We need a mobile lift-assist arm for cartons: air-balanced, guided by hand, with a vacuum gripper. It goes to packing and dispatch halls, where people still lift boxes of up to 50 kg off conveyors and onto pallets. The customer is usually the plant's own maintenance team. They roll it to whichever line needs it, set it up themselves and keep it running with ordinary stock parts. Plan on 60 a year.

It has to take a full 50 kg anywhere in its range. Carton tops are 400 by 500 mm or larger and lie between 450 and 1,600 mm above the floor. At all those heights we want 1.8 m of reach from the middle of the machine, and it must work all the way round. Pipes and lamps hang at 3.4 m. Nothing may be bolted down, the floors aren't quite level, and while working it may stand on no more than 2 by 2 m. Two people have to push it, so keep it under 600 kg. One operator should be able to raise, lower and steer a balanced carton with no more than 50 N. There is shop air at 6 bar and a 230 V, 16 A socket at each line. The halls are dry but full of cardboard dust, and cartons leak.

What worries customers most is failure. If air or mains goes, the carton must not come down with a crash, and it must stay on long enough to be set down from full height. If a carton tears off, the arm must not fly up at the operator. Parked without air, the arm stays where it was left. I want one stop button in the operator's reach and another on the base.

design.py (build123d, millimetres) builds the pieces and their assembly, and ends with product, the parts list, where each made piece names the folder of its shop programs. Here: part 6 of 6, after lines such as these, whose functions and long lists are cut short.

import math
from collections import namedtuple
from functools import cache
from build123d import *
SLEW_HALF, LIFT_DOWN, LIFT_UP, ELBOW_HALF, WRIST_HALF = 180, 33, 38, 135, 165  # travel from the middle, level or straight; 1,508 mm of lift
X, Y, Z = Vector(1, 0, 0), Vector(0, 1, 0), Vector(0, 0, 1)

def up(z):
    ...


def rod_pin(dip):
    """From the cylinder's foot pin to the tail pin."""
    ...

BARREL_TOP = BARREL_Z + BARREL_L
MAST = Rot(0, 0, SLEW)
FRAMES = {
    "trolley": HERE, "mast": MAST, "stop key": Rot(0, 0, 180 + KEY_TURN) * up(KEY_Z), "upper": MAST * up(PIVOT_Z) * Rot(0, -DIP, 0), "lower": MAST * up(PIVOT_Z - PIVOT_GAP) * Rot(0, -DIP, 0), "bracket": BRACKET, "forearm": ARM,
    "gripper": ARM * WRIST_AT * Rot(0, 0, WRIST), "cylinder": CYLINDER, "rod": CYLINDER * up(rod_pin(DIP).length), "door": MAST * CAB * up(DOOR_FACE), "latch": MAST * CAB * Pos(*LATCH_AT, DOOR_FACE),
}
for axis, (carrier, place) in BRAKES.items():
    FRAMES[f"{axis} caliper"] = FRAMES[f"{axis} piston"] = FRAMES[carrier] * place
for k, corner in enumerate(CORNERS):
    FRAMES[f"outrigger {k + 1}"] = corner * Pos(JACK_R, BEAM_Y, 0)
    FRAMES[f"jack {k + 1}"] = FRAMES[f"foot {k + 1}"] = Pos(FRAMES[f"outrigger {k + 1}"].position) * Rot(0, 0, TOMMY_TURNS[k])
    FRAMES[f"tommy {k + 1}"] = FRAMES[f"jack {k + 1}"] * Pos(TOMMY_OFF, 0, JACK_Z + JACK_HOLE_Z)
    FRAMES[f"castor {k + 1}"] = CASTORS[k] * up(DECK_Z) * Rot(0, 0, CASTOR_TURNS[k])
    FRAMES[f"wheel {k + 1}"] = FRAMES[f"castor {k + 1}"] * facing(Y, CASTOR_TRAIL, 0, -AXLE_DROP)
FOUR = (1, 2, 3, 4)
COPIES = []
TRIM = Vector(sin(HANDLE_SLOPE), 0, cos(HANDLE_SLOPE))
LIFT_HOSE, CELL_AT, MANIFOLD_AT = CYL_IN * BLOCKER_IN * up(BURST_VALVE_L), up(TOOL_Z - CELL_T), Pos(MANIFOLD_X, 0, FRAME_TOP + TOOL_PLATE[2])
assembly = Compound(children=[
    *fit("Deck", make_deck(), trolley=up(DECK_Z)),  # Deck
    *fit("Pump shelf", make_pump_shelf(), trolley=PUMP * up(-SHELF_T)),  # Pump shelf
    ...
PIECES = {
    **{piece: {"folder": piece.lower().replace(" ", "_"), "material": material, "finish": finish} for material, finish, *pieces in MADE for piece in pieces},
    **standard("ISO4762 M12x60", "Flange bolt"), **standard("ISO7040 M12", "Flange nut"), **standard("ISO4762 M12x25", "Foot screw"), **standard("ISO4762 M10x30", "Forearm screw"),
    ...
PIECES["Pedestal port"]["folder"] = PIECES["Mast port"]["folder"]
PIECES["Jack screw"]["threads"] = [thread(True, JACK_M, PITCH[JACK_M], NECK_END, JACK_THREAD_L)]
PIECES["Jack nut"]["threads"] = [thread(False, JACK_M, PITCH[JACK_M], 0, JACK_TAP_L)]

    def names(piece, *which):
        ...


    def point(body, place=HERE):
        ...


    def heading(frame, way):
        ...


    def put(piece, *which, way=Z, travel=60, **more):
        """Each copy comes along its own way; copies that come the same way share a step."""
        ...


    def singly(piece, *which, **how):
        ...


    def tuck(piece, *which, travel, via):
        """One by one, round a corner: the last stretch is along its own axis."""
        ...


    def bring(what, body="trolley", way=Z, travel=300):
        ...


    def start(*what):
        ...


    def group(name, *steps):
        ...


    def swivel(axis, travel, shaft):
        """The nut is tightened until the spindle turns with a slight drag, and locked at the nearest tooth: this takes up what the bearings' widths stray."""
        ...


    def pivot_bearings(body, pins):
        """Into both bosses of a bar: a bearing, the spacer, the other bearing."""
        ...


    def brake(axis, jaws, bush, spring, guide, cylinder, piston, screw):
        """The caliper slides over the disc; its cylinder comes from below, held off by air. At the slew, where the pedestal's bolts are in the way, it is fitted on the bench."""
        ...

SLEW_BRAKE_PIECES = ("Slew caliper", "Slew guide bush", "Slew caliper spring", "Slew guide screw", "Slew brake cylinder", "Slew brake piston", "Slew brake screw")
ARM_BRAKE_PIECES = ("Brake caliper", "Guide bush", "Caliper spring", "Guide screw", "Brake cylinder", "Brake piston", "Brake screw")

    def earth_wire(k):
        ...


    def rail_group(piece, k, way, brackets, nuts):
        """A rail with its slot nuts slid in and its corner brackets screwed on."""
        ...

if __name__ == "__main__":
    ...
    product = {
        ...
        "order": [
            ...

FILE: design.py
            *group("slew unit", start("Slew housing-1"), put("Housing flange", way=-Z), put("Slew collar", travel=100), put("Slew disc", travel=100), put("Disc screw", "trolley", travel=20), put("Slew stop key"), put("Key circlip", travel=30), swivel("Slew", 80, put("Slew spindle", travel=230)), put("Slew end cap", way=-Z)),
            *put("Dowel", 1), *bring(["@slew unit"]), *singly("Flange bolt", "trolley", travel=65), *singly("Flange nut", "trolley", travel=25),
            *group("mast", start("Mast foot-1"), put("Mast tube"), put("Mast saddle", 1, travel=500), put("Mast port", travel=30), put("Mast saddle", 2, travel=300), put("Mast flange", 1), put("Eye pad"), put("Mast rib", way=Y), put("Cylinder eye", way=Y), put("Eye bush", travel=40), put("Brake hanger", way=-Z), put("Hanger screw")),
            *put("Dowel", 2), *bring(["@mast"]), *singly("Flange bolt", *range(7, 13), travel=65), *singly("Flange nut", *range(7, 13), travel=25), *put("Slew buffer", travel=25), *brake("slew", *SLEW_BRAKE_PIECES),
            *group("switch panel", start("Switch panel-1"), put("Mounting rail", 1), put("Rail screw", "trolley", travel=20), put("Earth lug", 1), put("Toothed washer", 1), put("Earth screw"), put("Terminal block", 1), put("Power supply"), put("Contactor"), put("Circuit breaker")),
            *group("switch box", start("Switch box-1"), put("Earth stud", 1, travel=15), put("Blanking plug", travel=15), put("Standoff", "trolley", travel=110), bring(["@switch panel"], way=X, travel=120), earth_wire(1), put("Cable gland", "trolley", travel=20), singly("Gland nut", "trolley", travel=12)),
            *bring(["@switch box"], way=X, travel=60), *put("Switch box screw", travel=110), *put("Pump switch"), *put("Emergency stop button", "trolley"), *singly("Button nut", "trolley", travel=42),
            *group("switch box lid", start("Switch box lid-1"), put("Earth stud", 2, travel=15), earth_wire(2)), *bring(["@switch box lid"], way=X, travel=40), *put("Lid screw", "trolley", travel=12), *put("Mains plug"), *put("Air plug"),
            *group("head", start("Mast flange-2"), put("Head cheek", way=Y), put("Head tie")), *put("Dowel", 3, 4), *bring(["@head"]), *singly("Flange bolt", *range(13, 19), travel=65), *singly("Flange nut", *range(13, 19), travel=25),
            *group("lower bar", start("Lower bar-1"), put("Pivot boss", "lower", travel=110), pivot_bearings("lower", (2, 4))), *bring(["@lower bar"], "lower", -X, 300), *put("Pivot pin", 2, travel=150), *put("Pivot cap", 3, 4),
            *group("upper bar", start("Upper bar-1"), put("Pivot boss", "upper", travel=110), put("Tail cheek", 1), put("Tail cheek", 2, way=-Z), put("Tail strip"), pivot_bearings("upper", (1, 3))), *bring(["@upper bar"], "upper", -X, 600), *put("Pivot pin", 1, travel=150), *put("Pivot cap", 1, 2),
            *group("elbow spindle", start("Elbow spindle-1"), put("Elbow disc", way=-Z, travel=120), put("Disc screw", "forearm", travel=20), put("Dowel", 5)),
            *group("elbow bracket", start("Elbow housing-1"), put("Elbow cheek", 1), put("Elbow cheek", 2, way=-Z), put("Brake shelf", way=X), put("Stop bridge"), swivel("Elbow", 60, bring(["@elbow spindle"], travel=130)), put("Elbow end cap", way=-Z), put("Elbow buffer", travel=25), brake("elbow", *ARM_BRAKE_PIECES)),
            *bring(["@elbow bracket"], "bracket", -X, 200), *put("Pivot pin", "bracket", travel=150), *put("Pivot cap", "bracket"), *put("Cap screw", travel=25), *put("Pin screw", travel=30),
            *group("cylinder", start(*(c.name for c in COPIES if PIECES[c.piece].get("bought") == PIECES["Piston rod"]["bought"])), put("Rod nut"), put("Rod eye"),
                   *(put(piece, travel=20) for piece in ("Blocking valve", "Hose-burst valve", "Dump valve", "Dump relief valve", "Rise valve", "Silencer")), bring(["Lift gauge-1", "Lift dial-1"], "cylinder", -Y, 20)), *bring(["@cylinder"], "cylinder", X, 250),
            *put("Cylinder pin", travel=100), *put("Circlip", travel=30), *bring(names("Eye spacer"), "upper", X, 80), *put("Tail pin", travel=100), *put("Tail washer"), *put("Tail bolt", travel=35),
            *group("forearm", start("Forearm plate-1"), put("Forearm lug", way=Y), put("Forearm tube", way=X, travel=200), put("Tube flange", 1, way=-Z), put("Inlet grommet", travel=30), put("Outlet grommet", travel=20)), *bring(["@forearm"], travel=60), *put("Forearm screw", travel=40),
            *group("wrist spindle", start("Wrist spindle-1"), put("Wrist dowel", 1)),  # pressed in with an anvil under the bare flange, so that no bearing takes the force
            *group("wrist", start("Wrist housing-1"), put("Wrist disc"), put("Wrist disc screw", travel=20), put("Wrist stop pin"), swivel("Wrist", 50, bring(["@wrist spindle"], travel=100)), put("Wrist dowel", 2, way=-Z), put("Brake carrier")),
            *bring(["@wrist"], way=-Z, travel=60), *put("Wrist screw", "forearm", travel=40), *brake("wrist", *ARM_BRAKE_PIECES),
            *group("drop tube", start("Drop tube-1"), put("Tube flange", "gripper", way=-Z)), *bring(["@drop tube"], way=-Z, travel=60), *put("Wrist screw", "gripper", travel=40),
            *group("handlebar", start("Handle clamp-1"), put("Handlebar", travel=80), put("Box tab"), put("Handle box", way=-Z, travel=90), put("Cable gland", "gripper", travel=20),
                   tuck("Gland nut", "gripper", travel=10, via=[heading(FRAMES["gripper"], TRIM * -70)]), put("Toggle switch", way=-Z, travel=70), put("Toggle nut", travel=30), put("Handle box lid", way=-Z, travel=30), put("Lid screw", "gripper", travel=12),
                   put("Distributor", travel=20), put("Distributor screw", travel=30), put("Lead plug", travel=15)),
            *bring(["@handlebar"], "gripper", -X, 600), *put("Clamp cap", way=X), *put("Clamp screw", travel=30),
            *rail_group("Side rail", 1, X, (1, 2), range(17, 21)), *rail_group("Side rail", 2, X, (3, 4), range(21, 25)), *rail_group("Cross rail", 1, X, (5, 6), range(25, 33, 2)), *rail_group("Cross rail", 2, X, (7, 8), range(26, 33, 2)),
            *rail_group("End rail", 1, Y, (), (9, 12, 13, 16)), *rail_group("End rail", 2, Y, (), (10, 11, 14, 15)),
            *group("cover", start("Gripper cover-1"), bring(["Vacuum display-1", "Display window-1"], "gripper", X, 90), put("Warning lamp"), put("Emergency stop button", "gripper"), put("Button nut", "gripper", travel=42), bring(["Vacuum gauge-1", "Vacuum dial-1"], travel=30), put("Small gland", "gripper", travel=20), put("Cover nut", "gripper", travel=14)),
            *group("instrument box", start("Box plate-1"), put("Gripper base"), put("Base screw", travel=20)),
            *group("frame", start("@End rail 1"), *(bring([f"@{piece} {k}"], "gripper", X, 60) for piece, k in (("Side rail", 1), ("Side rail", 2), ("Cross rail", 1), ("Cross rail", 2), ("End rail", 2))), put("Frame screw", *range(9, 17), travel=12),
                   put("Cup plate", way=-Z), put("Frame screw", *range(17, 25), travel=12), *(bring([f"Cup stem-{k}", f"Suction cup-{k}"], way=-Z, travel=50) for k in FOUR), put("Stem nut"),
                   put("Tool plate"), bring(["@instrument box"]), put("Mount screw", travel=20), put("Wrist dowel", 4), put("Load cell"), put("Cell screw", travel=25), put("Wrist dowel", 3), put("Vacuum manifold"), put("Manifold screw", travel=20)),
            *bring(["@frame"], way=-Z, travel=160), *singly("Tool screw", travel=140), *put("Hose clip", "gripper", travel=20),
            {"put": ["@cover"], "path": [heading(FRAMES["gripper"], Z * 30), heading(FRAMES["gripper"], X * 500)]}, *put("Cover screw", travel=12), *put("Hose clip", "trolley", travel=20),
            *put("Air receiver", way=Y), *put("Receiver screw", travel=20), *(step for piece in ("Drain cock", "Safety valve", "Shut-off valve", "Inlet elbow") for step in put(piece, travel=15)),
            *group("valve panel", start("Valve panel-1"), put("Mounting rail", "mast"), put("Rail screw", "mast", travel=20), put("Relay block"), put("Terminal block", "mast"), put("Logic relay"), put("Safety relay"), put("Buffer module"),
                   put("Volume booster"), put("Solenoid valve"), put("Load limiter"), put("Pressure switch"), put("Pressure transducer"), put("Vacuum valve"), put("Valve screw", travel=20), put("Hose clip", 2, 3, travel=15), put("Lowering throttle", travel=15)),
            *group("cabinet", start("Cabinet-1"), put("Door keeper"), bring(names("Vacuum filter") + names("Vacuum filter clip"), travel=60), bring([c.name for c in COPIES if c.piece.startswith("Filter")], "mast", X, 60), *(tuck("Wall screw", k, travel=12, via=[heading(MAST, Y * -200)]) for k in (1, 2, 4, 3)),
                   put("Cable gland", "mast", travel=20), singly("Gland nut", "mast", travel=12), put("Hose gland", travel=20), put("Hose gland nut", travel=12), put("Small gland", "mast", travel=20), put("Cover nut", "mast", travel=12), put("Standoff", "mast", travel=170),
                   [{"put": ["@valve panel"], "path": [heading(MAST, Vector(-6, -4, -12)), heading(MAST, Y * -170)]}]),
            *bring(["@cabinet"], "mast", -Y, 200), *put("Cabinet screw", travel=170), *put("Reserve fitting", "mast", travel=30), *put("Hose clip", 4, 5, travel=15),
            *group("door", start("Door-1"), *(bring([f"Door gauge-{k}", f"Door dial-{k}"], "door", Z, 50) for k in (1, 2)), put("Gauge nut", travel=40), put("Precision regulator", way=-Z), bring(["Latch housing-1", "Latch handle-1"], "door", Z, 40), put("Door nut", travel=30), put("Latch cam", way=-Z, travel=20)),
            {"put": ["@door"], "path": [heading(MAST, X * -22), heading(MAST, Y * -120)]}, *(step for k in (1, 2) for step in bring([f"Fixed hinge leaf-{k}", f"Door hinge leaf-{k}"], "mast", -X, 30)), *put("Hinge screw", travel=12),
            *({"put": names(piece), "in_place": "tied"} for piece in ("Conduit tie", "Bar tie", "Tube tie", "Handle tie")),
        ],
        "show": [
            {"move": {"elbow": -70, "wrist": 40, "lift": -8}, "seconds": 1.2},
            {"move": {"lift": 45}, "seconds": 1.5},
            {"move": {"slew": -100, "elbow": -150, "wrist": -70}, "seconds": 2},
            {"move": {"lift": 5}, "seconds": 1.2},
            {"move": {"slew": 0, "elbow": 0, "wrist": 0, "lift": 0}, "seconds": 2},
        ],
        "carries": [{"on": names("Cup stem"), "newtons": 490}],
        "spec": {
            "grams": 420000,
            "volts": 230, "watts": 600,
            "work": [{"drive": "lift", "by": "fluid", "out": "stroke", "travel": round(rod_pin(LIFT_DOWN).length - rod_pin(-LIFT_UP).length), "rated": 1740000}],
            "flows": [{"of": "air", "bar": 6, "in": point("cylinder", LIFT_HOSE * up(-3)), "out": point("cylinder", Pos(45, 0, BARREL_TOP - 10)), "bore": 8}],
            "loads": [{"in": "Cylinder barrel-1", "bar": 7}, {"in": "Air receiver-1", "bar": 8}, {"on": "Handlebar-1", "newtons": 150}],
        },
    }
